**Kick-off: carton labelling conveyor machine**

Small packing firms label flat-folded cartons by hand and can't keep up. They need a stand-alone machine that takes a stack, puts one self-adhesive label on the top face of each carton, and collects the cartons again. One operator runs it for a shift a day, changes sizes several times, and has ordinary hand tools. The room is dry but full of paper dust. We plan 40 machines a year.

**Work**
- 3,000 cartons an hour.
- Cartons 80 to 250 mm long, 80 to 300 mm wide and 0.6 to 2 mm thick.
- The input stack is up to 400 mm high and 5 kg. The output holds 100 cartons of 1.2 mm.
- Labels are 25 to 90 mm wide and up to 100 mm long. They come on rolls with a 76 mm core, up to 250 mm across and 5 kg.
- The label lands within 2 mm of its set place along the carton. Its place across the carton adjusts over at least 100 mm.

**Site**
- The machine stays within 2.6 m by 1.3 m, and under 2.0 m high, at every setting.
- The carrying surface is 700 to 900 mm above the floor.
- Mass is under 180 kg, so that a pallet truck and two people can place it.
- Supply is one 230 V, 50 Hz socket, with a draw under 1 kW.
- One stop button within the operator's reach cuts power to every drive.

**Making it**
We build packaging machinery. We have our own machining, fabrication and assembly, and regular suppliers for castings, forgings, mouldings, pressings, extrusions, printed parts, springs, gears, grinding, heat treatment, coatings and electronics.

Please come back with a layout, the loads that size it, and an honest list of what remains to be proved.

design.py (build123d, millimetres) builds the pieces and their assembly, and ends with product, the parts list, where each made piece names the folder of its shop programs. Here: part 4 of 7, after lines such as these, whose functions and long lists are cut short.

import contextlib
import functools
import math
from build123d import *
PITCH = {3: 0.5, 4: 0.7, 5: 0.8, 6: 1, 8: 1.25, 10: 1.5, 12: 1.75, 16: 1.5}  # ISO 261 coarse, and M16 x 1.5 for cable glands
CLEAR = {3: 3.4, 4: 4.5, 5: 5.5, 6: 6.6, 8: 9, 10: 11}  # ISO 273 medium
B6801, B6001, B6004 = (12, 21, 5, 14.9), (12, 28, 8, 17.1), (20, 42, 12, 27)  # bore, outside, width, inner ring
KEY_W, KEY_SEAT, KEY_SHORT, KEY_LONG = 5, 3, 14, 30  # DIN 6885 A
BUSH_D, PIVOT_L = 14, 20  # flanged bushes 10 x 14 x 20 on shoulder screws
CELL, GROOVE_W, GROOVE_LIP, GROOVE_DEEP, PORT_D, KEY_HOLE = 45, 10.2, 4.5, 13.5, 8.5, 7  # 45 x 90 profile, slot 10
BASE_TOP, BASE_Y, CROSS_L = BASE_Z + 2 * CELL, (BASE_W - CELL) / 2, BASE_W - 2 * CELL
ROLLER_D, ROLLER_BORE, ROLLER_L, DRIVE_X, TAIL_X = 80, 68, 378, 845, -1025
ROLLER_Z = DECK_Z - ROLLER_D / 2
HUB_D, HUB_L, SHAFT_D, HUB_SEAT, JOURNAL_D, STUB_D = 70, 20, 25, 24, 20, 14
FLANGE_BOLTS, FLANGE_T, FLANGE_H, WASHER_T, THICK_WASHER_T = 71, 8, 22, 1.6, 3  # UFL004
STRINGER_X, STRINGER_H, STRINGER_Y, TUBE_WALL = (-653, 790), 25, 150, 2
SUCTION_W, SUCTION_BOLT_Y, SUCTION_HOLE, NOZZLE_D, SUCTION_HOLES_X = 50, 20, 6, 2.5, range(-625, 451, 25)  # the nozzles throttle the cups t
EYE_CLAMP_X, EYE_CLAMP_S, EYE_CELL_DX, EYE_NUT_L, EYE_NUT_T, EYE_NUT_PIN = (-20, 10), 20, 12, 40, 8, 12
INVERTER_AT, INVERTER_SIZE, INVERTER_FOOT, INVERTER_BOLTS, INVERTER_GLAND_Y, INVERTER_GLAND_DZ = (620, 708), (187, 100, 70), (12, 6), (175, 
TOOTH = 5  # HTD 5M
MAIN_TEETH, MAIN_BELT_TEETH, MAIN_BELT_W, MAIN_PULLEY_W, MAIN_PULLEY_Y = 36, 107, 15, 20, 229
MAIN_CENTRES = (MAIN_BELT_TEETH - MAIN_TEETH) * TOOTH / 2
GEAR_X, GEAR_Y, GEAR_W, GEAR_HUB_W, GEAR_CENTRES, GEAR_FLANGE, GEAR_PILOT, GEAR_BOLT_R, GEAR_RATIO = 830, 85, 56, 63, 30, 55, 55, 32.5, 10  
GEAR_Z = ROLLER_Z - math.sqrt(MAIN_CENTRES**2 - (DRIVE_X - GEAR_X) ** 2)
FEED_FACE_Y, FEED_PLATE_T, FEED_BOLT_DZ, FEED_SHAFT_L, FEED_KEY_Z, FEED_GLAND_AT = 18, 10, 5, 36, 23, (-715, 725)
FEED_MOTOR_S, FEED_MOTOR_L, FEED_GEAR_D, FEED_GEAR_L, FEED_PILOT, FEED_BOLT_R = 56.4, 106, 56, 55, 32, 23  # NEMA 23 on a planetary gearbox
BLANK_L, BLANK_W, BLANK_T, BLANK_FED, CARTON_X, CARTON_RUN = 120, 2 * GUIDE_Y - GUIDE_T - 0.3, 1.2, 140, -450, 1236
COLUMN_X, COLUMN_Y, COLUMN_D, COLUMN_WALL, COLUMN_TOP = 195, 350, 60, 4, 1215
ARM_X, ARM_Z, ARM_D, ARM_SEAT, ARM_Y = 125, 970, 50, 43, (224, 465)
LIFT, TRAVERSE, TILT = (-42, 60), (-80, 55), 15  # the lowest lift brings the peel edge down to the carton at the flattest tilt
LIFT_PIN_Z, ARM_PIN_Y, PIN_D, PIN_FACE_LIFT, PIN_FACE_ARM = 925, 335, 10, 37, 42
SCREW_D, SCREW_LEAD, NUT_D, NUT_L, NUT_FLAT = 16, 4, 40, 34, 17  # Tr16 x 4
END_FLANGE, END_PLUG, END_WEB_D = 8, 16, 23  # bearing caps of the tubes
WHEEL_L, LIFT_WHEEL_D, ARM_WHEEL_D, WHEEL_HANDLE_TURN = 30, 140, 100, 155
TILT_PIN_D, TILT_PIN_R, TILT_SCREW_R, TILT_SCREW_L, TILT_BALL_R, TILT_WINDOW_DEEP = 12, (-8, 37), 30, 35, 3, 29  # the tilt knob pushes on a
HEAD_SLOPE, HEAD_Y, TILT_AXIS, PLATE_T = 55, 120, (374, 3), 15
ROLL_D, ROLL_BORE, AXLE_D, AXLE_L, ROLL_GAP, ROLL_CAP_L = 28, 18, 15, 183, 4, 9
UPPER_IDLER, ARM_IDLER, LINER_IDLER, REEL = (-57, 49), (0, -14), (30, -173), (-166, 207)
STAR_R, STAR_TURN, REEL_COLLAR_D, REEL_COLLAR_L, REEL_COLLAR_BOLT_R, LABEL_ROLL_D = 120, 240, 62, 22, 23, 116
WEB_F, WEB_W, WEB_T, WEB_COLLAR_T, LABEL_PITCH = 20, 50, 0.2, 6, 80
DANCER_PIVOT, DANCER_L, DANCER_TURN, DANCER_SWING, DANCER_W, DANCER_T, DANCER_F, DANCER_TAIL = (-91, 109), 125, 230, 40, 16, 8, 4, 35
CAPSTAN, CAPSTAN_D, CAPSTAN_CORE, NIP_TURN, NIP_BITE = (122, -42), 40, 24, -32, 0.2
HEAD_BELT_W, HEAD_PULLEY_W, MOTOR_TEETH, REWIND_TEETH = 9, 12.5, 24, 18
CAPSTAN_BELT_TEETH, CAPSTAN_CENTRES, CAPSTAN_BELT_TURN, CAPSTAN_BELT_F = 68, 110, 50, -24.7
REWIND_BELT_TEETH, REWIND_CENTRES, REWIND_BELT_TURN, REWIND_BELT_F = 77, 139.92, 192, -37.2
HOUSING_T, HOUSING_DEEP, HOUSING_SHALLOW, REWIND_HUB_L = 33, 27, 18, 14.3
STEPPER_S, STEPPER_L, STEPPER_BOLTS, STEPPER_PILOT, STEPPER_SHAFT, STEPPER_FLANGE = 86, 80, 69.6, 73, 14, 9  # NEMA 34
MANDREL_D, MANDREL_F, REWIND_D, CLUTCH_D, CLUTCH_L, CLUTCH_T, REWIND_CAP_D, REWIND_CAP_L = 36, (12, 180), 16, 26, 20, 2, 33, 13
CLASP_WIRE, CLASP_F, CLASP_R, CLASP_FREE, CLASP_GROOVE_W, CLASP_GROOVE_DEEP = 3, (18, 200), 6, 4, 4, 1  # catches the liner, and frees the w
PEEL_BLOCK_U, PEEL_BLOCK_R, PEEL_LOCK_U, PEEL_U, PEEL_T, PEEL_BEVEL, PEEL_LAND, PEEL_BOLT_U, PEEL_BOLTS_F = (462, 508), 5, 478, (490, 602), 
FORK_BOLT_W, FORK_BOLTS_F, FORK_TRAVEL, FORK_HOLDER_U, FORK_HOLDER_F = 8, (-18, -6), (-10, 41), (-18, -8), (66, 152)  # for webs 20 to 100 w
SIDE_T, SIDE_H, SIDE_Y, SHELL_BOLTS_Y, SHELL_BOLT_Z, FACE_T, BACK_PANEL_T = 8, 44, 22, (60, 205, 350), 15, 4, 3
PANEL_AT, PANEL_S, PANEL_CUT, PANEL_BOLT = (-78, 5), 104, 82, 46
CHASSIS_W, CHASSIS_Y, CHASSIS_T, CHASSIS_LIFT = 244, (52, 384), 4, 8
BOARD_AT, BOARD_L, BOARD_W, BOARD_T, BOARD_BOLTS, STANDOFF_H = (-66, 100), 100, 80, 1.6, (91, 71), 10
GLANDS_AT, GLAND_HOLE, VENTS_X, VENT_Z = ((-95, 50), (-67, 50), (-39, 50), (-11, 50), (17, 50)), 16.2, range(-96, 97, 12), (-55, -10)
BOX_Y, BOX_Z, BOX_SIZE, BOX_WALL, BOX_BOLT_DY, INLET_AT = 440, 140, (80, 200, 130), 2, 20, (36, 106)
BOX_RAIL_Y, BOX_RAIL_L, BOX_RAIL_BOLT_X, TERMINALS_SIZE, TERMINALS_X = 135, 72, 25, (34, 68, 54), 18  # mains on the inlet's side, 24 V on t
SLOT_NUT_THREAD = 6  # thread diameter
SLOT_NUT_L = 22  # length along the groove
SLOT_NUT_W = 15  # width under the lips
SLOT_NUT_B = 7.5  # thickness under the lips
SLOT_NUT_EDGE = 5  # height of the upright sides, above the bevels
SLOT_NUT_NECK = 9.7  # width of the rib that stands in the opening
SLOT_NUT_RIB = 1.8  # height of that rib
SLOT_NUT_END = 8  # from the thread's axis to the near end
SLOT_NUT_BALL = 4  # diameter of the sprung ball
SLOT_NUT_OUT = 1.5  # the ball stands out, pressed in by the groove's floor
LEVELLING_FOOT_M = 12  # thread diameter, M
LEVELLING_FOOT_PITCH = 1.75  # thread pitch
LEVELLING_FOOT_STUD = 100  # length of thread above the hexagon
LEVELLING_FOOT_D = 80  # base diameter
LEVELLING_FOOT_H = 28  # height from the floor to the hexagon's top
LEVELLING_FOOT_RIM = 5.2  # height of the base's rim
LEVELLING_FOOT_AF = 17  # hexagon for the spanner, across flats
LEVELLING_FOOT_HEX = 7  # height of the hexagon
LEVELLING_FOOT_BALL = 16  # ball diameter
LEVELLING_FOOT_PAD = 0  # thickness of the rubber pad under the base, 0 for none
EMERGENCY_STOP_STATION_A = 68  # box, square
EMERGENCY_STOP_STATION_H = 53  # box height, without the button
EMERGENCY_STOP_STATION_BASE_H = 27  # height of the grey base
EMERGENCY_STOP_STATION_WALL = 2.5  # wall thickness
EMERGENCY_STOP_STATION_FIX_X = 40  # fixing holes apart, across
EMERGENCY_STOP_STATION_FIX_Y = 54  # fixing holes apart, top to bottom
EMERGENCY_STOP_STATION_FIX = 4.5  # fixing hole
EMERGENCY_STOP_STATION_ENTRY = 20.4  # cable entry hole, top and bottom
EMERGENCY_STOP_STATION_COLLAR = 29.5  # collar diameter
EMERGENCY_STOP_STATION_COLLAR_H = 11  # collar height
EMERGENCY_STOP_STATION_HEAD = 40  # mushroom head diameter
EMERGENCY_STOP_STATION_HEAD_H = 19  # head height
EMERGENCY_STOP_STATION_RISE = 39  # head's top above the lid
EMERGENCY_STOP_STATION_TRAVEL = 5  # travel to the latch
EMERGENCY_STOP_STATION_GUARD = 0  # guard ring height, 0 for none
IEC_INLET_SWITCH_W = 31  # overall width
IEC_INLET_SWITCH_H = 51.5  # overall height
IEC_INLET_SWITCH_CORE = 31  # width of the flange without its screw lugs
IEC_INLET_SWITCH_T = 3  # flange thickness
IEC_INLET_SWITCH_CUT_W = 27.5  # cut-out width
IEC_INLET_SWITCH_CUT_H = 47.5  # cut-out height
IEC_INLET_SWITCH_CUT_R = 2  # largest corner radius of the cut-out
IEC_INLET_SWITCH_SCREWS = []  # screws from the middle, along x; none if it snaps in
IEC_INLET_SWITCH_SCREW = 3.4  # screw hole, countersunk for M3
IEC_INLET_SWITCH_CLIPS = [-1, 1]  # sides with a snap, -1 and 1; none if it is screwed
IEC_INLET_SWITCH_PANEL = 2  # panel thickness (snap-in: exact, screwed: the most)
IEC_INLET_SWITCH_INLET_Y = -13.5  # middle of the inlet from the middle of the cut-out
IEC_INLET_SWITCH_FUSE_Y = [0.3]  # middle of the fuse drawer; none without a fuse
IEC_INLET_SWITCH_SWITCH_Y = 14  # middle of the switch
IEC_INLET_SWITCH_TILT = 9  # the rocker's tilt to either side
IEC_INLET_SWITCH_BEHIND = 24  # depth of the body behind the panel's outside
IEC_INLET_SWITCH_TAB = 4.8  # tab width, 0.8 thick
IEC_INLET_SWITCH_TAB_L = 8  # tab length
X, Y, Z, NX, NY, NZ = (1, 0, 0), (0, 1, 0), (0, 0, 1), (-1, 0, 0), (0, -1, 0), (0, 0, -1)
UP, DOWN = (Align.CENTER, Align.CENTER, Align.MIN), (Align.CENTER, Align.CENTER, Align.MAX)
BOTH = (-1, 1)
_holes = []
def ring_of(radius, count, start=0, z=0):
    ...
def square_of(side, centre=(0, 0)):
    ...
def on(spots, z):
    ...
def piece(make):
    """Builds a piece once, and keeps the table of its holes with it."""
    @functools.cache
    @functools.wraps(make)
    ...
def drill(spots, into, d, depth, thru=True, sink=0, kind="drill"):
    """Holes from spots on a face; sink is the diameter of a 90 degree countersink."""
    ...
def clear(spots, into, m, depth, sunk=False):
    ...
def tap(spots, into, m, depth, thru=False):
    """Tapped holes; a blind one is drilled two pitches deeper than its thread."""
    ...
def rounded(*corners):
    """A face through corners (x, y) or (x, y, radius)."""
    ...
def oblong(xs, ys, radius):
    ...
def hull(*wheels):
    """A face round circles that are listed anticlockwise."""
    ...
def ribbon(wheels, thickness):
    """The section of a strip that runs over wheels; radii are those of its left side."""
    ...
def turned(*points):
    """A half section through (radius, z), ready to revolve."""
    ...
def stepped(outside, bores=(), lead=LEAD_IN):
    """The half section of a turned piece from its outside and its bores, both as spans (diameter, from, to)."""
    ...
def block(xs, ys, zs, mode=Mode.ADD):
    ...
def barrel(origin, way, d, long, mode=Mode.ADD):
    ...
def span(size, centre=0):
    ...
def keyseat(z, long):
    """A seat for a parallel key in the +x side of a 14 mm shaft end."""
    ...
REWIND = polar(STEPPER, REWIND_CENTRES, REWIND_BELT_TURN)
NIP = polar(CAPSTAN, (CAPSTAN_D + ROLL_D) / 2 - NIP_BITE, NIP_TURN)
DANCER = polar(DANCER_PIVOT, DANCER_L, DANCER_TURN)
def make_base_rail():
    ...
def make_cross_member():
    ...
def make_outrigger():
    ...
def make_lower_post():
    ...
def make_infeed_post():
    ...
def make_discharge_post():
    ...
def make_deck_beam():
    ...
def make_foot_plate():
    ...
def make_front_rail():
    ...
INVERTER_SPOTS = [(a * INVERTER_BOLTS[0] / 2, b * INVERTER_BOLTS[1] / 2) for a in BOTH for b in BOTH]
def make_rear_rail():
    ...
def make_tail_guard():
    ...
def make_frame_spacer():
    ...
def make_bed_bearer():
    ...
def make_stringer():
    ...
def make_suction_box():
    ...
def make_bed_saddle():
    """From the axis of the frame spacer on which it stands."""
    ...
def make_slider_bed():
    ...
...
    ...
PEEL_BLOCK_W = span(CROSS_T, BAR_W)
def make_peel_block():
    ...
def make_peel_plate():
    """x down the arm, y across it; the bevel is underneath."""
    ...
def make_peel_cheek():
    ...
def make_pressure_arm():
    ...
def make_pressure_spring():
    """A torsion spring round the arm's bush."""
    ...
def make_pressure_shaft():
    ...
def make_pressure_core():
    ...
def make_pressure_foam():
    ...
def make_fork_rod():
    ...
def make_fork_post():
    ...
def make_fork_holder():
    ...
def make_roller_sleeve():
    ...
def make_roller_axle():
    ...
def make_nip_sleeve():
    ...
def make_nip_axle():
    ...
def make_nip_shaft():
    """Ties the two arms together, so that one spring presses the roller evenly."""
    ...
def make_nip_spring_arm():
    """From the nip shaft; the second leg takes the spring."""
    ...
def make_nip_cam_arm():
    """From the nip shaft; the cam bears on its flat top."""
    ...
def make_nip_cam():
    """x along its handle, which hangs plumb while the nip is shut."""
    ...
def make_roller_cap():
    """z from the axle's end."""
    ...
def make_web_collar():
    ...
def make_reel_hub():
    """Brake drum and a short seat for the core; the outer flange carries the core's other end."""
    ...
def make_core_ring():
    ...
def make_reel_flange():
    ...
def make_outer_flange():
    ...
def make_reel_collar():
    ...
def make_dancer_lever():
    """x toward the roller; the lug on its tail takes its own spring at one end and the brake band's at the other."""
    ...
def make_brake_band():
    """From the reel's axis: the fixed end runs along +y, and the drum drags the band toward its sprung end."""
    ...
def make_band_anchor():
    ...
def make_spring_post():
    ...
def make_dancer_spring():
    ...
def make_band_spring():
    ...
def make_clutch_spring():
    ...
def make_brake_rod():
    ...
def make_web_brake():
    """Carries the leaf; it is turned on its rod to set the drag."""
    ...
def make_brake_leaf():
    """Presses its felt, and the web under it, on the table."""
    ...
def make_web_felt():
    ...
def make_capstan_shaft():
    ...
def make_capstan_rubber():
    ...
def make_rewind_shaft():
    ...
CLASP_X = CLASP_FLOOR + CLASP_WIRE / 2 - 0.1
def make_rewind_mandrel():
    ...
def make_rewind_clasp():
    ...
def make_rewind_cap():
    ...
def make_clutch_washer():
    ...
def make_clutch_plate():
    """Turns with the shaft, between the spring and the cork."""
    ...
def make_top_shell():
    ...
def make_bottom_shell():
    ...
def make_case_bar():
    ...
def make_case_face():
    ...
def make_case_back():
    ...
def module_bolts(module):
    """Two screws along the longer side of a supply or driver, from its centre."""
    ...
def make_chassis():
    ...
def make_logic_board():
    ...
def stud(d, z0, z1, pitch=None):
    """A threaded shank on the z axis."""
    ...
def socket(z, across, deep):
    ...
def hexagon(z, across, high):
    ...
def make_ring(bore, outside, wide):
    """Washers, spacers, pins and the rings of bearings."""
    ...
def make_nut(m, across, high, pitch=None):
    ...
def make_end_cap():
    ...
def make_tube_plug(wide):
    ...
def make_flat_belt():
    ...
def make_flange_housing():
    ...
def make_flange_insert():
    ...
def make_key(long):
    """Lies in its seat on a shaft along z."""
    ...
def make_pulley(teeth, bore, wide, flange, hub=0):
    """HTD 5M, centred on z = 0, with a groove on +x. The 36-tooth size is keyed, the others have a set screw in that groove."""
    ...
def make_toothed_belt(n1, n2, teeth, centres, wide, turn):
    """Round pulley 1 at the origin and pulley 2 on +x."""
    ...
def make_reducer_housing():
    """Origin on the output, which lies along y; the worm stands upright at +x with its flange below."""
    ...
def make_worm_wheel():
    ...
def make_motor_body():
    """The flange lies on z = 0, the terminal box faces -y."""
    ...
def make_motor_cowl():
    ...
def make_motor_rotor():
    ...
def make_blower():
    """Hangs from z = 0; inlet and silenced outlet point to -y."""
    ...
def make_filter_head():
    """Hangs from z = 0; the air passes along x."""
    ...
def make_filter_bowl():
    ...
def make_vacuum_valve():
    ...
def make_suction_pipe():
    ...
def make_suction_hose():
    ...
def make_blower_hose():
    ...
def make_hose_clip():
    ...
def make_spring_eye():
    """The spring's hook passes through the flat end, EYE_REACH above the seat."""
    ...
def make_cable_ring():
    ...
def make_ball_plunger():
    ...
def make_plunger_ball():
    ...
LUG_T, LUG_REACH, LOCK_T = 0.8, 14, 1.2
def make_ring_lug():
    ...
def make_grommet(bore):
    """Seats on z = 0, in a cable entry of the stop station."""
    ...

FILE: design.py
@piece
def make_clamp_lever(m, long, reach):
    """Its seat lies on z = 0, the handle points to +x."""
    hub, high = 0.28 * reach, 0.4 * reach
    with BuildPart() as lever:
        for x, z, wide, thick in ((0, 0.7 * high, 0.62, 0.5), (0.3 * reach, 0.86 * high, 0.54, 0.42), (0.65 * reach, 1.2 * high, 0.6, 0.44), (reach, 1.38 * high, 0.68, 0.4)):
            with BuildSketch(Plane((x, 0, z), x_dir=Y, z_dir=X)):
                Ellipse(wide * hub / 2, thick * hub / 2)
        loft()
        revolve(turned((0, 0), (0.37 * hub, 0), (0.37 * hub, high / 4), (hub / 2, high / 4), (0.44 * hub, high - 1.5), (0.37 * hub, high), (0, high)), Axis.Z)
        stud(m, -long, 0)
    return lever.part


@piece
def make_knob(m, long, d, thick, neck, neck_l, ball=0):
    with BuildPart() as knob:
        barrel((0, 0, neck_l), Z, d, thick)
        fillet(knob.edges(), thick / 3)
        barrel((0, 0, 0), Z, neck, neck_l)
        for spot in ring_of(0.3 * d, 3, z=neck_l) if d > 30 else ():  # openings between the spokes
            barrel(spot, Z, 0.22 * d, thick, Mode.SUBTRACT)
        stud(m, 2 * ball - long, 0)
        if ball:  # its flat face swivels onto the work
            barrel((0, 0, ball - long), Z, 1.5 * ball, ball)
            with Locations((0, 0, ball - long)):
                Sphere(ball)
    return knob.part


@piece
def make_handwheel(d, handle):
    """The hub's nose lies on z = 0."""
    rim = d / 2 - 8
    with BuildPart() as wheel:
        revolve(stepped([(16, 0, 2), (30, 2, WHEEL_L - 6)]), Axis.Z)
        with Locations((0, 0, WHEEL_L - 8)):
            Torus(rim, 8)
            with PolarLocations(rim / 2 + 4, 3):
                Box(rim - 8, 14, 6, align=DOWN)
        if handle:
            with Locations((rim - 4, 0, WHEEL_L - 8)):
                Cone(8, 11, handle, align=UP)
        drill([(0, 0, WHEEL_L)], NZ, B6001[0], WHEEL_L)
        tap([(-15, 0, 9)], X, 6, 11, True)
    return wheel.part


LIFT_SCREW_L = COLUMN_TOP - LIFT_PIN_Z - LIFT[0] + NUT_L / 2 + 8
ARM_SCREW_L = ARM_Y[1] - ARM_PIN_Y + TRAVERSE[1] + NUT_L / 2 + 4
SCREW_END = END_FLANGE + WHEEL_L - 6.5


@piece
def make_lead_screw(long):
    """z = 0 at the tube's end."""
    with BuildPart() as screw:
        stud(SCREW_D, -long, -END_PLUG, SCREW_LEAD)
        barrel((0, 0, -END_PLUG), Z, B6001[0], END_PLUG + SCREW_END)
        tap([(0, 0, SCREW_END)], NZ, 5, 12)
    return screw.part


@piece
def make_lead_nut():
    with BuildPart() as nut:
        Cylinder(NUT_D / 2, NUT_L)
        block((NUT_FLAT, NUT_D), span(NUT_D), span(NUT_L), Mode.SUBTRACT)
        tap([(0, 0, NUT_L / 2)], NZ, SCREW_D, NUT_L, True)
        _holes[-1]["pitch"] = SCREW_LEAD
        tap([(NUT_FLAT, 0, 0)], NX, 8, 8.5, True)
    return nut.part


@piece
def make_shoulder_screw(long, thread):
    with BuildPart() as screw:
        revolve(stepped([(PIN_D, -long, 0), (16, 0, 7)], lead=0.3), Axis.Z)
        socket(7, 5, 4)
        stud(8, -long - thread, -long)
    return screw.part


@piece
def make_flanged_bush():
    with BuildPart() as bush:
        revolve(stepped([(BUSH_D, -PLATE_T - 0.8, 0), (19, 0, DANCER_F - 0.1)], [(PIN_D + 0.03, -PLATE_T - 0.8, DANCER_F - 0.1)], lead=0.3), Axis.Z)
    return bush.part


@piece
def make_set_collar(bore, outside, wide):
    with BuildPart() as collar:
        revolve(stepped([(outside, 0, wide)], [(bore + 0.03, 0, wide)]), Axis.Z)
        tap([(outside / 2, 0, wide / 2)], NX, 4, (outside - bore) / 2 + 1, True)
    return collar.part


STEPPER_REACH = 37


@piece
def make_stepper():
    with BuildPart() as stepper:
        Box(STEPPER_S, STEPPER_S, STEPPER_L, align=DOWN)
        chamfer(stepper.edges().filter_by(Axis.Z), 4)
        for x, y in square_of(STEPPER_BOLTS + 2 * CLEAR[6]):
            block(span(4 * CLEAR[6], x), span(4 * CLEAR[6], y), (-STEPPER_L, -STEPPER_FLANGE), Mode.SUBTRACT)
        barrel((0, 0, 0), Z, STEPPER_PILOT, 1.6)
        clear(on(STEPPER_SPOTS, 0), NZ, 6, STEPPER_FLANGE)
        drill([(0, 0, 1.6)], NZ, STEPPER_SHAFT + 0.1, 61.6, False)
    return stepper.part


@piece
def make_stepper_shaft():
    with BuildPart() as shaft:
        barrel((0, 0, -59.9), Z, STEPPER_SHAFT, 59.9 + STEPPER_REACH)
        keyseat(STEPPER_REACH - 14, 25)
    return shaft.part


@piece
def make_feed_motor():
    """A stepper with its driver, behind a planetary gearbox whose flange lies on z = 0."""
    with BuildPart() as motor:
        block(span(FEED_MOTOR_S), span(FEED_MOTOR_S), (-FEED_GEAR_L - FEED_MOTOR_L, -FEED_GEAR_L))
        chamfer(motor.edges().filter_by(Axis.Z), 4)
        barrel((0, 0, 0), NZ, FEED_GEAR_D, FEED_GEAR_L)
        barrel((0, 0, 0), Z, FEED_PILOT, 3)
        drill([(0, 0, 3)], NZ, STUB_D + 0.1, 33, False)
        tap(on(FEED_SPOTS, 0), NZ, 5, 12)
    return motor.part


@piece
def make_feed_shaft():
    with BuildPart() as shaft:
        barrel((0, 0, -29.9), Z, STUB_D, 29.9 + FEED_SHAFT_L)
        keyseat(FEED_KEY_Z, KEY_SHORT)
    return shaft.part


FORK_UNDER = 5.5


@piece
def make_fork_sensor():
    """u, w and f as on the head, from its back; the web passes between its jaws."""
    with BuildPart() as fork:
        extrude(Plane.YZ.offset(-8) * rounded((14, 0), (-FORK_UNDER, 0), (-FORK_UNDER, -68, 1), (-2, -68), (-2, -24), (2, -24), (2, -68), (14, -68, 5)), 16, dir=X)
        tap([(-8, FORK_BOLT_W, f) for f in FORK_BOLTS_F], X, 4, 8)
    return fork.part


@piece
def make_photocell():
    """Looks down; its screw lies along y."""
    with BuildPart() as cell:
        block(span(20), (0, EYE_CELL_DX), (-10, 23))
        clear([(0, EYE_CELL_DX, 0)], NY, 5, EYE_CELL_DX)
    return cell.part


@piece
def make_touch_panel():
    with BuildPart() as panel:
        extrude(oblong(span(PANEL_S), span(PANEL_S), 5), 8, dir=Z)
        chamfer(panel.edges().group_by(Axis.Z)[-1], 2)
        extrude(oblong(span(PANEL_CUT - 1), span(PANEL_CUT - 1), 2), 32, dir=NZ)
        block(span(76), span(60, 5), (7, 8), Mode.SUBTRACT)
        tap(on(square_of(2 * PANEL_BOLT), 0), Z, 3, 5)
    return panel.part


@piece
def make_touch_screen():
    with BuildPart() as screen:
        block(span(75.8), span(59.8, 5), (7, 7.8))
    return screen.part


@piece
def make_double_button():
    with BuildPart() as button:
        extrude(oblong(span(30), span(54), 12), 10, dir=Z)
        barrel((0, -13, 10), Z, 20, 4)  # stop
        stud(22, -16, 0, 1.5)
        block(span(14), span(14), (-44, -16))  # contacts
    return button.part


@piece
def make_start_key():
    with BuildPart() as key:
        barrel((0, 13, 10), Z, 20, 2)
    return key.part


@piece
def make_potentiometer():
    with BuildPart() as body:
        barrel((0, 0, -FACE_T), NZ, 22, 20)
        stud(10, -FACE_T, 4, 0.75)
        barrel((0, 0, 4), Z, 6, 14)
    return body.part


@piece
def make_speed_knob():
    with BuildPart() as knob:
        revolve(turned((9, 1), (14, 1), (14, 4), (9, 8), (7.5, 24), (6, 25), (0, 25), (0, 18), (2.995, 18), (2.995, 6), (9, 4.5)), Axis.Z)
    return knob.part


@piece
def make_module(module):
    """A cased supply or driver with a terminal ledge along one side."""
    long, wide, high = module[1]
    with BuildPart() as case:
        Box(long, wide, high, align=UP)
        block(span(long), (-wide / 2, 14 - wide / 2), (high - 14, high), Mode.SUBTRACT)
        tap(on(module_bolts(module), 0), Z, 3, 5)
    return case.part


@piece
def make_din_rail(long, bolt_x):
    half = [(13.5, 0), (13.5, 6.5), (17.5, 6.5), (17.5, 7.5), (12.5, 7.5), (12.5, 1)]  # EN 60715, 35 x 7.5
    with BuildPart() as rail:
        extrude(Plane.YZ.offset(-long / 2) * rounded(*half, *[(-y, z) for y, z in half[::-1]]), long, dir=X)
        clear([(side * bolt_x, 0, 1) for side in BOTH], NZ, 4, 1)
    return rail.part


@piece
def make_din_device(wide, long, high):
    with BuildPart() as device:
        block(span(wide), span(long), (4, 0.65 * high))
        block(span(wide), span(45), (4, high))
        block(span(wide), span(29), (0, 7.5), Mode.SUBTRACT)
        block(span(wide), span(35), (6.5, 7.5), Mode.SUBTRACT)
    return device.part


@piece
def make_terminals():
    wide, long, high = TERMINALS_SIZE
    with BuildPart() as terminals:
        block(span(wide), span(long), (4, high))
        block(span(wide), span(35), (0, 7.5), Mode.SUBTRACT)
    return terminals.part


@piece
def make_standoff():
    with BuildPart() as standoff:
        hexagon(0, 5.5, STANDOFF_H)
        stud(3, -CHASSIS_T, 0)
        tap([(0, 0, STANDOFF_H)], NZ, 3, 6)
    return standoff.part


@piece
def make_gland():
    with BuildPart() as gland:
        hexagon(0, 19, 5)
        revolve(stepped([(19, 5, 22)], lead=3), Axis.Z)
        stud(16, -8, 0, 1.5)
        drill([(0, 0, 22)], NZ, 9.5, 30)
    return gland.part


BOX_GLANDS = [(side * TERMINALS_X, depth) for depth in (22, 50, 78) for side in BOTH] + [(TERMINALS_X, 106)]
BOX_BOLT_Z, BOX_EARTH, BOX_BOND, BOX_FLOOR = BASE_TOP - CELL / 2 - BOX_Z, (-5, 45), (-17, 52), 2 * BOX_WALL
BOX_RAIL_SPOTS = [(side * BOX_RAIL_BOLT_X, BOX_RAIL_Y) for side in BOTH]


@piece
def make_terminal_box():
    """Its back lies on z = 0, y points up; the lid closes the far end. Its maker cuts the holes."""
    wide, high, deep = BOX_SIZE
    with BuildPart() as box:
        extrude(oblong(span(wide), (0, high), 4), deep - BOX_WALL, dir=Z)
        extrude(Plane.XY.offset(BOX_FLOOR) * oblong(span(wide - 2 * BOX_WALL), (BOX_WALL, high - BOX_WALL), 2), deep, dir=Z, mode=Mode.SUBTRACT)
        clear([(side * BOX_BOLT_DY, BOX_BOLT_Z, 0) for side in BOTH], Z, 6, BOX_FLOOR)
        tap(on([BOX_EARTH, BOX_BOND, *BOX_RAIL_SPOTS], 0), Z, 4, BOX_FLOOR, True)
        drill([(x, 0, z) for x, z in BOX_GLANDS], Y, GLAND_HOLE, BOX_WALL)
        block((-wide / 2, BOX_WALL - wide / 2), span(IEC_INLET_SWITCH_CUT_H, INLET_AT[0]), span(IEC_INLET_SWITCH_CUT_W, INLET_AT[1]), Mode.SUBTRACT)
    return box.part


@piece
def make_box_lid():
    wide, high, deep = BOX_SIZE
    with BuildPart() as lid:
        extrude(Plane.XY.offset(deep - BOX_WALL) * oblong(span(wide), (0, high), 4), BOX_WALL, dir=Z)
    return lid.part


def inverter_entry(side, way, inside=0):
    return side * (INVERTER_SIZE[0] / 2 - INVERTER_FOOT[0] - inside), way * INVERTER_GLAND_DZ, INVERTER_GLAND_Y


@piece
def make_inverter():
    """Its back lies on z = 0, and its fins stand upright."""
    long, high, deep = INVERTER_SIZE
    case_l, fin = long - 2 * INVERTER_FOOT[0], 20
    with BuildPart() as inverter:
        extrude(oblong(span(long), span(high), 4), INVERTER_FOOT[1], dir=Z)
        extrude(oblong(span(case_l), span(high), 6), deep - fin, dir=Z)
        with Locations((0, 0, deep - fin)), GridLocations(10, 0, 15, 1):
            Box(2.5, high - 4, fin, align=UP)
        clear(on(INVERTER_SPOTS, 0), Z, 5, INVERTER_FOOT[1])
        for side in BOTH:
            tap([inverter_entry(side, way) for way in BOTH], (-side, 0, 0), 16, 10)
    return inverter.part


# ================================================================ what the machine works on
PEEL_EDGE, WASTE_T = (PEEL_U[1], -PEEL_LAND / 2), 0.8
LINER_ROLL_D = 2 * (CLASP_X + WASTE_T) + CLASP_WIRE
WEB_END = (PEEL_EDGE[0] - 1, PEEL_EDGE[1])


@piece
def make_label_web():
    wheels = [(REEL, -LABEL_ROLL_D / 2 - WEB_T), (UPPER_IDLER, -ROLL_D / 2 - WEB_T), (DANCER, ROLL_D / 2), (ARM_IDLER, -ROLL_D / 2 - WEB_T), (WEB_END, -PEEL_LAND / 2 - WEB_T)]
    with BuildPart() as web:
        extrude(ribbon(wheels, WEB_T), WEB_W, dir=Z)
    return web.part


@piece
def make_liner():
    corner = (PEEL_BLOCK_U[1] - PEEL_BLOCK_R, PEEL_BLOCK_W[0] + PEEL_BLOCK_R)
    wheels = [(WEB_END, -PEEL_LAND / 2 - WEB_T), (PEEL_EDGE, -PEEL_LAND / 2 - WEB_T), (corner, -PEEL_BLOCK_R - WEB_T), (CAPSTAN, CAPSTAN_D / 2 - NIP_BITE - 1.5 * WEB_T), (NIP, -ROLL_D / 2 - WEB_T), (LINER_IDLER, -ROLL_D / 2 - WEB_T), (REWIND, LINER_ROLL_D / 2)]
    with BuildPart() as liner:
        extrude(ribbon(wheels, WEB_T), WEB_W, dir=Z)
    return liner.part


@piece
def make_waste_roll():
    """The first turns of liner, wound over the clasp."""
    with BuildPart() as roll:
        for out, mode in ((WASTE_T, Mode.ADD), (0, Mode.SUBTRACT)):
            wire, mandrel = CLASP_WIRE / 2 + out, ((0, 0), MANDREL_D / 2 + out)
            extrude(hull(((-CLASP_X, 0), wire), mandrel, ((CLASP_X, 0), wire), mandrel), WEB_W, dir=Z, mode=mode)
    return roll.part


def blank_outline():
    """A flat-folded carton with its flaps."""
    half = [(-BLANK_L / 2, 74), (-54, 74), (-50, BLANK_W / 2), (0, BLANK_W / 2), (4, 74), (10, 74), (14, BLANK_W / 2), (54, BLANK_W / 2), (BLANK_L / 2, 74)]
    return rounded(*half, *[(x, -y) for x, y in half[::-1]])


@piece
def make_carton_blank():
    with BuildPart() as blank:
        extrude(blank_outline(), BLANK_T, dir=Z)
    return blank.part


@piece
def make_carton_stack():
    with BuildPart() as stack:
        for k, (dx, dy, turn) in enumerate(((0, 0, 0), (2, 6, 2), (0, 2, -1), (3, 10, 2), (1, 14, 0), (3, 18, 1), (0, 24, -1))):
            extrude(Pos(dx, dy, 20 * k) * Rot(0, 0, turn) * blank_outline(), 20, dir=Z)
    return stack.part


# ================================================================ units as sold
def make_slot_nut_nut():
    low = SLOT_NUT_W / 2 - (SLOT_NUT_B - SLOT_NUT_EDGE)  # half the width of the underside, between 45 degree bevels
    with BuildPart() as nut:
        with BuildSketch(Plane.YZ.offset(-SLOT_NUT_END)):
            with BuildLine():
                Polyline((-SLOT_NUT_W / 2, 0), (-SLOT_NUT_W / 2, -SLOT_NUT_EDGE), (-low, -SLOT_NUT_B), (low, -SLOT_NUT_B), (SLOT_NUT_W / 2, -SLOT_NUT_EDGE), (SLOT_NUT_W / 2, 0),
                         (SLOT_NUT_NECK / 2, 0), (SLOT_NUT_NECK / 2, SLOT_NUT_RIB), (-SLOT_NUT_NECK / 2, SLOT_NUT_RIB), (-SLOT_NUT_NECK / 2, 0), close=True)
            make_face()
        extrude(amount=SLOT_NUT_L)
        with Locations((SLOT_NUT_L - SLOT_NUT_END - SLOT_NUT_BALL / 2 - 0.6, 0, SLOT_NUT_BALL / 2 - SLOT_NUT_B - SLOT_NUT_OUT)):
            Sphere(SLOT_NUT_BALL / 2)  # the sprung ball, which presses on the groove's floor
        Cylinder(SLOT_NUT_THREAD / 2, 4 * SLOT_NUT_B, mode=Mode.SUBTRACT)
    return nut.part


def make_levelling_foot_stud():
    ball = LEVELLING_FOOT_PAD + 3 + LEVELLING_FOOT_BALL / 2 - LEVELLING_FOOT_H
    with BuildPart() as stud:
        Cylinder(LEVELLING_FOOT_M / 2, LEVELLING_FOOT_STUD, align=(Align.CENTER, Align.CENTER, Align.MIN))
        chamfer(stud.edges().sort_by(Axis.Z)[-1], LEVELLING_FOOT_PITCH * 0.6)
        with BuildSketch():
            RegularPolygon(LEVELLING_FOOT_AF / 2, 6, major_radius=False)
        extrude(amount=-LEVELLING_FOOT_HEX)
        with Locations((0, 0, ball)):
            Sphere(LEVELLING_FOOT_BALL / 2)
            Cylinder(LEVELLING_FOOT_BALL * 0.29, -LEVELLING_FOOT_HEX - ball, align=(Align.CENTER, Align.CENTER, Align.MIN))
    return stud.part


def make_levelling_foot_base():
    floor = -LEVELLING_FOOT_H
    ball = floor + LEVELLING_FOOT_PAD + 3 + LEVELLING_FOOT_BALL / 2
    top = ball + LEVELLING_FOOT_BALL * 0.24  # the socket closes over the ball and holds it
    with BuildPart() as base:
        with BuildSketch(Plane.XZ):
            with BuildLine():
                Polyline((0, floor + LEVELLING_FOOT_PAD), (LEVELLING_FOOT_D / 2, floor + LEVELLING_FOOT_PAD), (LEVELLING_FOOT_D / 2, floor + LEVELLING_FOOT_PAD + LEVELLING_FOOT_RIM), (LEVELLING_FOOT_BALL * 0.85, top - LEVELLING_FOOT_BALL * 0.2), (LEVELLING_FOOT_BALL * 0.72, top), (0, top), close=True)
            make_face()
        revolve(axis=Axis.Z)
        fillet(base.edges().filter_by(GeomType.CIRCLE).group_by(SortBy.RADIUS)[-1].sort_by(Axis.Z)[-1], LEVELLING_FOOT_RIM * 0.4)
        if LEVELLING_FOOT_PAD:  # the rubber pad, set in a little from the rim
            with Locations((0, 0, floor)):
                Cylinder(LEVELLING_FOOT_D / 2 - 1, LEVELLING_FOOT_PAD, align=(Align.CENTER, Align.CENTER, Align.MIN))
        with Locations((0, 0, ball)):
            Sphere(LEVELLING_FOOT_BALL / 2 + 0.1, mode=Mode.SUBTRACT)
    return base.part


def make_emergency_stop_station_base():
    with BuildPart() as base:
        with BuildSketch():
            RectangleRounded(EMERGENCY_STOP_STATION_A, EMERGENCY_STOP_STATION_A, 5)
        extrude(amount=EMERGENCY_STOP_STATION_BASE_H)
        with BuildSketch(Plane.XY.offset(EMERGENCY_STOP_STATION_WALL)):
            RectangleRounded(EMERGENCY_STOP_STATION_A - 2 * EMERGENCY_STOP_STATION_WALL, EMERGENCY_STOP_STATION_A - 2 * EMERGENCY_STOP_STATION_WALL, 5 - EMERGENCY_STOP_STATION_WALL / 2)
        extrude(amount=EMERGENCY_STOP_STATION_BASE_H, mode=Mode.SUBTRACT)
        with GridLocations(EMERGENCY_STOP_STATION_FIX_X, EMERGENCY_STOP_STATION_FIX_Y, 2, 2):
            Cylinder(EMERGENCY_STOP_STATION_FIX / 2, 4 * EMERGENCY_STOP_STATION_WALL, mode=Mode.SUBTRACT)
        with Locations(Location((0, 0, EMERGENCY_STOP_STATION_BASE_H / 2), (90, 0, 0))):
            Cylinder(EMERGENCY_STOP_STATION_ENTRY / 2, 2 * EMERGENCY_STOP_STATION_A, mode=Mode.SUBTRACT)
    return base.part


def make_emergency_stop_station_lid():
    with BuildPart() as lid:
        with BuildSketch(Plane.XY.offset(EMERGENCY_STOP_STATION_BASE_H)):
            RectangleRounded(EMERGENCY_STOP_STATION_A, EMERGENCY_STOP_STATION_A, 5)
        extrude(amount=EMERGENCY_STOP_STATION_H - EMERGENCY_STOP_STATION_BASE_H)
        fillet(lid.edges().group_by(Axis.Z)[-1], 2)
        with BuildSketch(Plane.XY.offset(EMERGENCY_STOP_STATION_BASE_H)):
            RectangleRounded(EMERGENCY_STOP_STATION_A - 2 * EMERGENCY_STOP_STATION_WALL, EMERGENCY_STOP_STATION_A - 2 * EMERGENCY_STOP_STATION_WALL, 5 - EMERGENCY_STOP_STATION_WALL / 2)
        extrude(amount=EMERGENCY_STOP_STATION_H - EMERGENCY_STOP_STATION_BASE_H - EMERGENCY_STOP_STATION_WALL, mode=Mode.SUBTRACT)
        if EMERGENCY_STOP_STATION_GUARD:  # ring with two gaps for the fingers that turn the head
            with Locations((0, 0, EMERGENCY_STOP_STATION_H - 0.5)):
                Cylinder(EMERGENCY_STOP_STATION_HEAD / 2 + 12, EMERGENCY_STOP_STATION_GUARD + 0.5, align=(Align.CENTER, Align.CENTER, Align.MIN))
            with Locations((0, 0, EMERGENCY_STOP_STATION_H)):
                Cylinder(EMERGENCY_STOP_STATION_HEAD / 2 + 9, EMERGENCY_STOP_STATION_GUARD, align=(Align.CENTER, Align.CENTER, Align.MIN), mode=Mode.SUBTRACT)
            with Locations((0, 0, EMERGENCY_STOP_STATION_H + 0.65 * EMERGENCY_STOP_STATION_GUARD)):
                Box(2 * EMERGENCY_STOP_STATION_A, 0.8 * EMERGENCY_STOP_STATION_HEAD, EMERGENCY_STOP_STATION_GUARD, mode=Mode.SUBTRACT)
        with Locations((0, 0, EMERGENCY_STOP_STATION_H)):
            Cylinder(11.1, 4 * EMERGENCY_STOP_STATION_WALL, mode=Mode.SUBTRACT)
            with GridLocations(EMERGENCY_STOP_STATION_A - 13, EMERGENCY_STOP_STATION_A - 13, 2, 2):  # sunk lid screws
                Cylinder(3, 3, mode=Mode.SUBTRACT)
    return lid.part


def make_emergency_stop_station_collar():
    with BuildPart() as collar:
        with Locations((0, 0, EMERGENCY_STOP_STATION_H)):
            Cylinder(EMERGENCY_STOP_STATION_COLLAR / 2, EMERGENCY_STOP_STATION_COLLAR_H, align=(Align.CENTER, Align.CENTER, Align.MIN))
        fillet(collar.edges().group_by(Axis.Z)[-1], 1.2)
        with Locations((0, 0, EMERGENCY_STOP_STATION_H - 10)):
            Cylinder(11, 10, align=(Align.CENTER, Align.CENTER, Align.MIN))
        with Locations((0, 0, EMERGENCY_STOP_STATION_H - 9)):  # fixing ring under the lid
            Cylinder(14.5, 9 - EMERGENCY_STOP_STATION_WALL, align=(Align.CENTER, Align.CENTER, Align.MIN))
        with Locations((0, 0, EMERGENCY_STOP_STATION_H + EMERGENCY_STOP_STATION_COLLAR_H)):
            Cylinder(9.15, 2 * EMERGENCY_STOP_STATION_TRAVEL + 2, mode=Mode.SUBTRACT)
    return collar.part


def make_emergency_stop_station_head():
    top = EMERGENCY_STOP_STATION_H + EMERGENCY_STOP_STATION_RISE
    with BuildPart() as head:
        with Locations((0, 0, top - EMERGENCY_STOP_STATION_HEAD_H / 2)):
            Cylinder(EMERGENCY_STOP_STATION_HEAD / 2, EMERGENCY_STOP_STATION_HEAD_H)
        fillet(head.edges().group_by(Axis.Z)[-1], 0.5 * EMERGENCY_STOP_STATION_HEAD_H)
        fillet(head.edges().group_by(Axis.Z)[0], 1.5)
        with Locations((0, 0, EMERGENCY_STOP_STATION_H + EMERGENCY_STOP_STATION_COLLAR_H - 0.8)):
            Cylinder(9, EMERGENCY_STOP_STATION_RISE - EMERGENCY_STOP_STATION_COLLAR_H - 2, align=(Align.CENTER, Align.CENTER, Align.MIN))
        with BuildSketch(Plane.XY.offset(top)):  # arrows that show the way to turn
            for a in (0, 120, 240):
                SlotArc(CenterArc((0, 0), 0.19 * EMERGENCY_STOP_STATION_HEAD, a, 60), 0.035 * EMERGENCY_STOP_STATION_HEAD)
                with Locations(Location((0.19 * EMERGENCY_STOP_STATION_HEAD * math.cos(math.radians(a)), 0.19 * EMERGENCY_STOP_STATION_HEAD * math.sin(math.radians(a)), 0), (0, 0, a + 30))):
                    RegularPolygon(0.07 * EMERGENCY_STOP_STATION_HEAD, 3)
        extrude(amount=-0.7, mode=Mode.SUBTRACT)
    return head.part


def make_iec_inlet_switch_inlet():
    floor = IEC_INLET_SWITCH_T - 16.5  # the pins stand on it
    with BuildPart() as inlet:
        with BuildSketch():
            RectangleRounded(IEC_INLET_SWITCH_CORE, IEC_INLET_SWITCH_H, 2)
            for x in IEC_INLET_SWITCH_SCREWS:
                with Locations((x, 0)):
                    Circle(IEC_INLET_SWITCH_W / 2 - abs(x))
            make_hull()
        extrude(amount=IEC_INLET_SWITCH_T)
        with BuildSketch():
            RectangleRounded(IEC_INLET_SWITCH_CUT_W - 0.4, IEC_INLET_SWITCH_CUT_H - 0.4, IEC_INLET_SWITCH_CUT_R + 0.3)
        extrude(amount=-IEC_INLET_SWITCH_BEHIND)
        with BuildSketch(Plane.XY.offset(IEC_INLET_SWITCH_T)):
            with Locations((0, IEC_INLET_SWITCH_INLET_Y)):
                Polygon((-12.3, -8.3), (12.3, -8.3), (12.3, 3.3), (7.3, 8.3), (-7.3, 8.3), (-12.3, 3.3), align=None)
        extrude(amount=-16.5, mode=Mode.SUBTRACT)
        with Locations((-7, IEC_INLET_SWITCH_INLET_Y - 2, floor - 0.5), (7, IEC_INLET_SWITCH_INLET_Y - 2, floor - 0.5), (0, IEC_INLET_SWITCH_INLET_Y + 2, floor - 0.5)):
            Box(2, 4, 15.5, align=(Align.CENTER, Align.CENTER, Align.MIN))
        with Locations((-7, IEC_INLET_SWITCH_INLET_Y - 2, -IEC_INLET_SWITCH_BEHIND), (7, IEC_INLET_SWITCH_INLET_Y - 2, -IEC_INLET_SWITCH_BEHIND), (0, IEC_INLET_SWITCH_INLET_Y + 2, -IEC_INLET_SWITCH_BEHIND), *[(x, IEC_INLET_SWITCH_SWITCH_Y + y, -IEC_INLET_SWITCH_BEHIND) for x in (-4, 4) for y in (-3.5, 3.5)]):
            Box(0.8, IEC_INLET_SWITCH_TAB, 2 * IEC_INLET_SWITCH_TAB_L)
        with Locations((0, IEC_INLET_SWITCH_SWITCH_Y, IEC_INLET_SWITCH_T)):
            Box(19.2, 13, 18, mode=Mode.SUBTRACT)  # the rocker's well
        for x in IEC_INLET_SWITCH_SCREWS:
            with Locations((x, 0, IEC_INLET_SWITCH_T)):
                CounterSinkHole(IEC_INLET_SWITCH_SCREW / 2, 3.2)
        for side in IEC_INLET_SWITCH_CLIPS:  # snaps that spring out behind the panel
            with BuildSketch(Plane.XZ):
                Polygon((side * (IEC_INLET_SWITCH_CUT_W / 2 - 0.5), -IEC_INLET_SWITCH_PANEL - 0.1), (side * (IEC_INLET_SWITCH_CUT_W / 2 + 1), -IEC_INLET_SWITCH_PANEL - 0.1), (side * (IEC_INLET_SWITCH_CUT_W / 2 - 0.5), -IEC_INLET_SWITCH_PANEL - 7), align=None)
            extrude(amount=4, both=True)
        for y in IEC_INLET_SWITCH_FUSE_Y:
            with BuildSketch(Plane.XY.offset(IEC_INLET_SWITCH_T)):
                with Locations((0, y)):
                    Rectangle(24, 8)
                    Rectangle(23, 7, mode=Mode.SUBTRACT)
                with Locations((0, y - 3)):
                    Rectangle(7, 2)  # notch to pull the drawer out
            extrude(amount=-1.5, mode=Mode.SUBTRACT)
    return inlet.part


def make_iec_inlet_switch_rocker():
    with BuildPart() as rocker:
        with BuildSketch(Plane.XZ):
            Polygon((-8.8, 3.2), (0, 1.8), (8.8, 3.2), (8.2, -3), (-8.2, -3), align=None)
        extrude(amount=6.3, both=True)
    return rocker.part.moved(Location((0, IEC_INLET_SWITCH_SWITCH_Y, IEC_INLET_SWITCH_T - 1), (0, -IEC_INLET_SWITCH_TILT, 0)))


# ================================================================ list of pieces
SHAPES, PIECES = {}, {}


def made(name, make, material, finish, **words):
    SHAPES[name] = make
    PIECES[name] = dict(folder=make.__name__.removeprefix("make_"), material=material, finish=finish, **words)


def bought(name, make, what, material=None, finish=None, grams=None, **words):
    SHAPES[name] = make
    PIECES[name] = {key: value for key, value in dict(bought=what, material=material, finish=finish, grams=grams, **words).items() if value}


def threads_of(part):
    return [dict(male=hole["kind"] == "stud", d=hole["d"], pitch=hole.get("pitch") or PITCH[hole["d"]], **{"from": hole["at"], "to": tuple(Vector(hole["at"]) + Vector(hole["along"]) * hole["depth"])}) for hole in getattr(part, "holes", ()) if hole["kind"] in ("tap", "stud")]


sized = functools.partial
PROFILE, PLATE, SHEET, STAINLESS, STEEL, ACETAL = "aluminium 6063-T6", "aluminium 6061-T6", "aluminium 5052-H32", "stainless steel 304", "mild steel S235", "acetal (POM)"
BRIGHT, BLACK, BLUE, BLACK_PLASTIC, CREAM = "aluminium", "#202022 paint", "#1a2f7a paint", "#1c1c1e plastic", "#e9dfcb plastic"

for name, make in (("Base rail", make_base_rail), ("Cross member", make_cross_member), ("Outrigger", make_outrigger), ("Lower post", make_lower_post), ("Infeed post", make_infeed_post), ("Discharge post", make_discharge_post), ("Deck beam", make_deck_beam), ("Stringer", make_stringer), ("Suction box", make_suction_box)):
    made(name, make, PROFILE, BRIGHT)

for name, make in (("Frame spacer", make_frame_spacer), ("Bed bearer", make_bed_bearer), ("Reducer spool", make_reducer_spool), ("Motor hanger", make_motor_hanger), ("Sensor post", make_sensor_post), ("Sensor rod", make_sensor_rod), ("Bridge block", make_bridge_block), ("Magazine bridge", make_magazine_bridge), ("Side guide", make_side_guide), ("Back guide", make_back_guide), ("Back rail", make_back_rail), ("Feed plate", make_feed_plate), ("Feed wheel", make_feed_wheel), ("Gate bar", make_gate_bar), ("Tray rod", make_tray_rod), ("Column foot", make_column_foot), ("Column cap", make_column_cap), ("Arm cap", make_arm_cap), ("Column stay", make_column_stay), ("Head bracket", make_head_bracket), ("Side bar", make_side_bar), ("Arm crossbar", make_arm_crossbar), ("Peel cheek", make_peel_cheek), ("Pressure arm", make_pressure_arm), ("Roller sleeve", make_roller_sleeve), ("Reel hub", make_reel_hub), ("Dancer lever", make_dancer_lever), ("Rewind mandrel", make_rewind_mandrel), ("Case bar", make_case_bar), ("Chassis", make_chassis), ("Nip sleeve", make_nip_sleeve), ("Nip spring arm", make_nip_spring_arm), ("Band anchor", make_band_anchor), ("Core ring", make_core_ring), ("Motor plate", make_motor_plate), ("Sensor clamp", make_sensor_clamp), ("Bed saddle", make_bed_saddle)):
    made(name, make, PLATE, BRIGHT)
for name, make in (("Front rail", make_front_rail), ("Rear rail", make_rear_rail), ("Blower plate", make_blower_plate), ("Controller shelf", make_controller_shelf), ("Head plate", make_head_plate), ("Bracket pad", make_bracket_pad), ("Black bar", make_black_bar), ("Peel block", make_peel_block), ("Fork post", make_fork_post), ("Fork holder", make_fork_holder), ("Web brake", make_web_brake), ("Reel collar", make_reel_collar), ("Rewind cap", make_rewind_cap), ("Case back", make_case_back)):
    made(name, make, PLATE, BLACK)
for name, make in (("Slider bed", make_slider_bed), ("Sensor nut", make_sensor_nut), ("Bridge rod", make_bridge_rod), ("Back arm", make_back_arm), ("Tilt spigot", make_tilt_spigot), ("Tilt retainer", make_tilt_retainer), ("Guide rod", make_guide_rod), ("Pressure shaft", make_pressure_shaft), ("Fork rod", make_fork_rod), ("Brake rod", make_brake_rod), ("Capstan shaft", make_capstan_shaft), ("Rewind shaft", make_rewind_shaft), ("Nip shaft", make_nip_shaft), ("Nip cam arm", make_nip_cam_arm), ("Clutch plate", make_clutch_plate), ("Stack ledge", make_stack_ledge), ("Ledge nut", make_ledge_nut), ("Tail strip", make_tail_strip)):
    made(name, make, STAINLESS, "stainless steel")
for name, make in (("Foot plate", make_foot_plate), ("Roller tube", make_roller_tube), ("Tail hub", make_tail_hub)):
    made(name, make, STEEL, "zinc steel")
for name, make in (("Drive shaft", make_drive_shaft), ("Drive hub", make_drive_hub), ("Roller axle", make_roller_axle), ("Nip axle", make_nip_axle), ("Tail axle", make_tail_axle), ("Output shaft", make_output_shaft)):
    made(name, make, "steel C45", "blackened steel")
made("Column", make_column, STAINLESS, "chrome")
made("Cross arm", make_cross_arm, STAINLESS, "chrome")
made("Chute", make_chute, STAINLESS, "stainless steel")
made("Peel plate", make_peel_plate, STAINLESS, "#3c3c40 paint")
made("Cross clamp", make_cross_clamp, "aluminium A356", BLACK)
made("Belt housing", make_belt_housing, PLATE, "#7c7c7e paint")
made("Capstan cover", make_capstan_cover, SHEET, "#7c7c7e paint")
made("Rewind cover", make_rewind_cover, SHEET, "#7c7c7e paint")
made("Web table", make_web_table, PLATE, "#85736a paint")
made("Spring post", make_spring_post, PLATE, BRIGHT)
made("Filter bracket", make_filter_bracket, SHEET, BRIGHT)
made("Tail guard", make_tail_guard, SHEET, BLACK)
made("Reel flange", make_reel_flange, SHEET, BRIGHT)
made("Outer flange", make_outer_flange, "PET", "clear")
made("Gate strip", make_gate_strip, "phenolic laminate", "#5e4126 plastic")
made("Belt guard", make_belt_guard, "PA12", BLACK_PLASTIC)
made("Case face", make_case_face, "PA12", "#8e8e8c plastic")
made("Top shell", make_top_shell, SHEET, "#26282b paint")
made("Bottom shell", make_bottom_shell, SHEET, "#26282b paint")
made("Roller cap", make_roller_cap, ACETAL, BLACK_PLASTIC)
made("Reel cap", make_roller_cap, ACETAL, "#b4c4d4 plastic")
made("Web collar", make_web_collar, ACETAL, "#8a8a8a plastic")
made("Pressure core", make_pressure_core, ACETAL, BLACK_PLASTIC)
made("Pressure foam", make_pressure_foam, "foam", "#ec7428 plastic")
made("Capstan rubber", make_capstan_rubber, "rubber NBR", "black rubber")
made("Feed tyre", make_feed_tyre, "rubber NR", "#d8c8a8 plastic")
made("Nozzle strip", make_nozzle_strip, "ABS", CREAM)
made("Nip filler", make_nip_filler, STAINLESS, BLACK)
made("Slide block", make_slide_block, "phosphor bronze", "bronze")
made("Nip cam", make_nip_cam, ACETAL, BLACK_PLASTIC)
made("Brake band", make_brake_band, "fabric", "#303030 plastic", flexible=True)
made("Brake leaf", make_brake_leaf, "stainless spring steel 301", "stainless steel", flexible=True)
made("Rewind clasp", make_rewind_clasp, "stainless spring steel 301", "stainless steel", flexible=True)
made("Pressure spring", make_pressure_spring, "spring steel", "blackened steel", flexible=True)
made("Web felt", make_web_felt, "felt", "#303030 plastic")
made("Clutch washer", make_clutch_washer, "cork", "cork")
made("Dancer spring", make_dancer_spring, "spring steel", "blackened steel")
made("Nip spring", make_dancer_spring, "spring steel", "blackened steel")
made("Band spring", make_band_spring, "spring steel", "blackened steel")
made("Clutch spring", make_clutch_spring, "spring steel", "blackened steel")
made("Logic board", make_logic_board, "FR4", "green plastic")

for code, (bore, outside, wide, shoulder) in (("6801", B6801), ("6001", B6001), ("6004", B6004)):
    bought(f"Inner ring {code}", sized(make_ring, bore, shoulder, wide), f"BEARING {code}")
    bought(f"Outer ring {code}", sized(make_ring, shoulder + 0.4, outside, wide), f"BEARING {code}")
bought("Slot nut", make_slot_nut_nut, "T-slot nut for profile, slot 10, M6, drop-in with ball, steel", "mild steel", "zinc steel", 19.3, threads=[{"male": False, "d": 6, "pitch": 1, "from": (0, 0, SLOT_NUT_RIB), "to": (0, 0, -SLOT_NUT_B)}])
FOOT = "levelling foot M12 x 100, base 80, 500 kg"
bought("Foot stud", make_levelling_foot_stud, FOOT, "zinc steel", "blackened steel", 109.9, threads=[{"male": True, "d": 12, "pitch": 1.75, "from": (0, 0, 0), "to": (0, 0, LEVELLING_FOOT_STUD)}])
bought("Foot pad", make_levelling_foot_base, FOOT, "PA6", BLACK_PLASTIC, 22.8)
bought("Foot nut", sized(make_nut, 12, 18, 6), "ISO4035 M12")
bought("End cap", make_end_cap, "end cap for 45 x 90 profile", "PA6", BLACK_PLASTIC, 14)
bought("Tube plug", sized(make_tube_plug, SUCTION_W), "ribbed plug for 50 x 25 x 2 tube", "HDPE", BLACK_PLASTIC, 7)
bought("Stringer plug", sized(make_tube_plug, STRINGER_H), "ribbed plug for 25 x 25 x 2 tube", "HDPE", BLACK_PLASTIC, 4)
bought("Conveyor belt", make_flat_belt, "endless flat conveyor belt, polyurethane on polyester, 174 x 2.2 x 3998, one of a matched pair", "rubber", CREAM, 1750, flexible=True)
bought("Flange housing", make_flange_housing, "oval flanged bearing unit UFL004, shaft 20, bolts 71 apart", "zinc", "#4a4a4c paint", 130)
bought("Flange insert", make_flange_insert, PIECES["Flange housing"]["bought"], "bearing steel", "blackened steel", 70)
bought("Short key", sized(make_key, KEY_SHORT), "parallel key DIN 6885 A 5 x 5 x 14", "steel C45", "steel", 3)
bought("Long key", sized(make_key, KEY_LONG), "parallel key DIN 6885 A 5 x 5 x 30", "steel C45", "steel", 6)
bought("Washer M8", sized(make_ring, 8.4, 16, WASHER_T), "ISO7089 M8")
bought("Washer M4", sized(make_ring, 4.3, 9, 0.8), "ISO7089 M4")
bought("Large washer M5", sized(make_ring, 5.5, 18, 2), "large washer DIN 440 M5, 18 x 2", "stainless steel", "stainless steel", 4)
bought("Large washer M6", sized(make_ring, 6.4, 18, 1.6), "large washer ISO 7093 M6, 18 x 1.6", "stainless steel", "stainless steel", 3)
bought("Thick washer M6", sized(make_ring, 6.4, 17, THICK_WASHER_T), "heavy washer DIN 6340 M6, 17 x 3, hardened", "steel C45", "blackened steel", 5)
bought("Main pulley", sized(make_pulley, MAIN_TEETH, STUB_D, MAIN_PULLEY_W, 1.5), "timing pulley HTD 5M, 36 teeth, 15 mm belt, bore 14, keyway", "aluminium", BRIGHT, 130)
bought("Motor pulley", sized(make_pulley, MOTOR_TEETH, STEPPER_SHAFT, 2 * HEAD_PULLEY_W - 0.5, 0), "timing pulley HTD 5M, 24 teeth, 24.5 wide, no flanges, bore 14", "aluminium", BRIGHT, 55)
bought("Capstan pulley", sized(make_pulley, MOTOR_TEETH, B6001[0], HEAD_PULLEY_W, 1), "timing pulley HTD 5M, 24 teeth, 9 mm belt, bore 12", "aluminium", BRIGHT, 32)
bought("Rewind pulley", sized(make_pulley, REWIND_TEETH, B6001[0], HEAD_PULLEY_W, 1, REWIND_HUB_L), "timing pulley HTD 5M, 18 teeth, 9 mm belt, bore 12", "aluminium", BRIGHT, 16)
MAIN_TURN = -math.degrees(math.atan2(ROLLER_Z - GEAR_Z, DRIVE_X - GEAR_X))
for name, sizes, grams in (("Main belt", (MAIN_TEETH, MAIN_TEETH, MAIN_BELT_TEETH, MAIN_CENTRES, MAIN_BELT_W, MAIN_TURN), 27), ("Capstan belt", (MOTOR_TEETH, MOTOR_TEETH, CAPSTAN_BELT_TEETH, CAPSTAN_CENTRES, HEAD_BELT_W, CAPSTAN_BELT_TURN), 11), ("Rewind belt", (MOTOR_TEETH, REWIND_TEETH, REWIND_BELT_TEETH, REWIND_CENTRES, HEAD_BELT_W, REWIND_BELT_TURN), 12)):
    bought(name, sized(make_toothed_belt, *sizes), f"timing belt HTD 5M, {sizes[4]} wide, endless, {sizes[2] * TOOTH} long", "rubber", "black rubber", grams, flexible=True)
GEARMOTOR = "induction motor IEC 63, 0.18 kW, 1350 rpm, 230 V delta, with encoder, on a worm reducer size 30, 10:1"
bought("Conveyor motor", make_motor_body, GEARMOTOR, "aluminium", BLUE, 3800)
bought("Motor cowl", make_motor_cowl, GEARMOTOR, "mild steel", BLUE, 260)
bought("Motor rotor", make_motor_rotor, GEARMOTOR, "steel C45", "steel", 1100)
bought("Reducer housing", make_reducer_housing, GEARMOTOR, "aluminium", BLUE, 850)
bought("Worm wheel", make_worm_wheel, GEARMOTOR, "bronze", "bronze", 350)
bought("Blower", make_blower, "brushless side channel blower 230 V 250 W, 40 m3/h at 7 kPa, with silencer", "aluminium", "grey paint", 2600)
FILTER = "vacuum filter G1 with bowl and regulating valve"
bought("Filter head", make_filter_head, FILTER, "aluminium", "#14508f paint", 520)
bought("Filter bowl", make_filter_bowl, FILTER, "PC", "#5c565e plastic", 60)
bought("Vacuum valve", make_vacuum_valve, FILTER, "PA6", BLACK_PLASTIC, 140)
bought("Suction pipe", make_suction_pipe, "PVC pipe 25 x 2 with a swept bend", "PVC", "grey plastic", 50)
bought("Suction hose", make_suction_hose, "suction hose, bore 24, 650 long", "rubber", "#77787a plastic", 190, flexible=True)
bought("Blower hose", make_blower_hose, "suction hose, bore 24, 260 long", "rubber", "#77787a plastic", 75, flexible=True)
bought("Hose clip", make_hose_clip, "worm-drive hose clip DIN 3017, 25 to 40, 9 wide", "stainless steel", "stainless steel", 18)
bought("Spring eye", make_spring_eye, "tension spring anchor M4 x 6, with eye", "mild steel", "blackened steel", 2)
bought("Cable ring", make_cable_ring, "screw-in cable ring, flat eye 20, deburred, M5 x 10", "mild steel", "zinc steel", 10)
bought("Core plunger", make_ball_plunger, "ball plunger M10 x 19, slot, steel, 20 to 40 N, with thread lock", "mild steel", "blackened steel", 9)
bought("Plunger ball", make_plunger_ball, PIECES["Core plunger"]["bought"], "bearing steel", "steel", 1)
bought("Earth stud", sized(make_ring, 0, 4, 10), "STUD M4x10")
bought("Earth nut", sized(make_nut, 4, 7, 3.2), "ISO4032 M4")
bought("Earth lug", make_ring_lug, "crimp ring terminal DIN 46234, M4, 2.5 to 6 mm2", "copper", "zinc steel", 1)
bought("Earth lock washer", sized(make_ring, 4.3, 8, LOCK_T), "toothed lock washer DIN 6798 A 4.3", "spring steel", "zinc steel", 0.2)
STOP = "emergency stop station 68 x 68, 40 mm head, 2 NC"
bought("Stop box base", make_emergency_stop_station_base, STOP, "ABS", "#aab2c0 plastic", 71)
bought("Stop box lid", make_emergency_stop_station_lid, STOP, "ABS", "#e6c619 plastic", 40)
bought("Stop collar", make_emergency_stop_station_collar, STOP, "PA6", "#e6c619 plastic", 14)
bought("Stop button", make_emergency_stop_station_head, STOP, "PA6", "#dc3c28 plastic", 14)
bought("Cable grommet", sized(make_grommet, 6), "sealing grommet for a 20 mm entry, cable 6", "rubber", "grey plastic", 3)
bought("Blind grommet", sized(make_grommet, 0), "blind grommet for a 20 mm entry", "rubber", "#aab2c0 plastic", 2)
INLET = "IEC appliance inlet with switch and fuse, C14, 10 A, snap-in, 2 mm"
bought("Mains inlet", make_iec_inlet_switch_inlet, INLET, "PA6", BLACK_PLASTIC, 27)
bought("Mains switch", make_iec_inlet_switch_rocker, INLET, "PC", "red plastic", 1.5)
LIFT_LEVER, SENSOR_LEVER = 60, 40
bought("Column lever", sized(make_clamp_lever, 8, LIFT_LEVER, 78), "adjustable clamping lever M8 x 60, lever 78 mm, zinc", "zinc", BLACK, 115)
bought("Sensor lever", sized(make_clamp_lever, 6, SENSOR_LEVER, 45), "adjustable clamping lever M6 x 40, lever 45 mm, zinc", "zinc", BLACK, 40)
bought("Tilt knob", sized(make_knob, 8, TILT_SCREW_L, 50, 14, 16, 33, TILT_BALL_R), "hand knob 50 with a long collar and a steel thrust screw M8 x 35 with a flat-faced swivel ball", "PA6", BLACK_PLASTIC, 55)
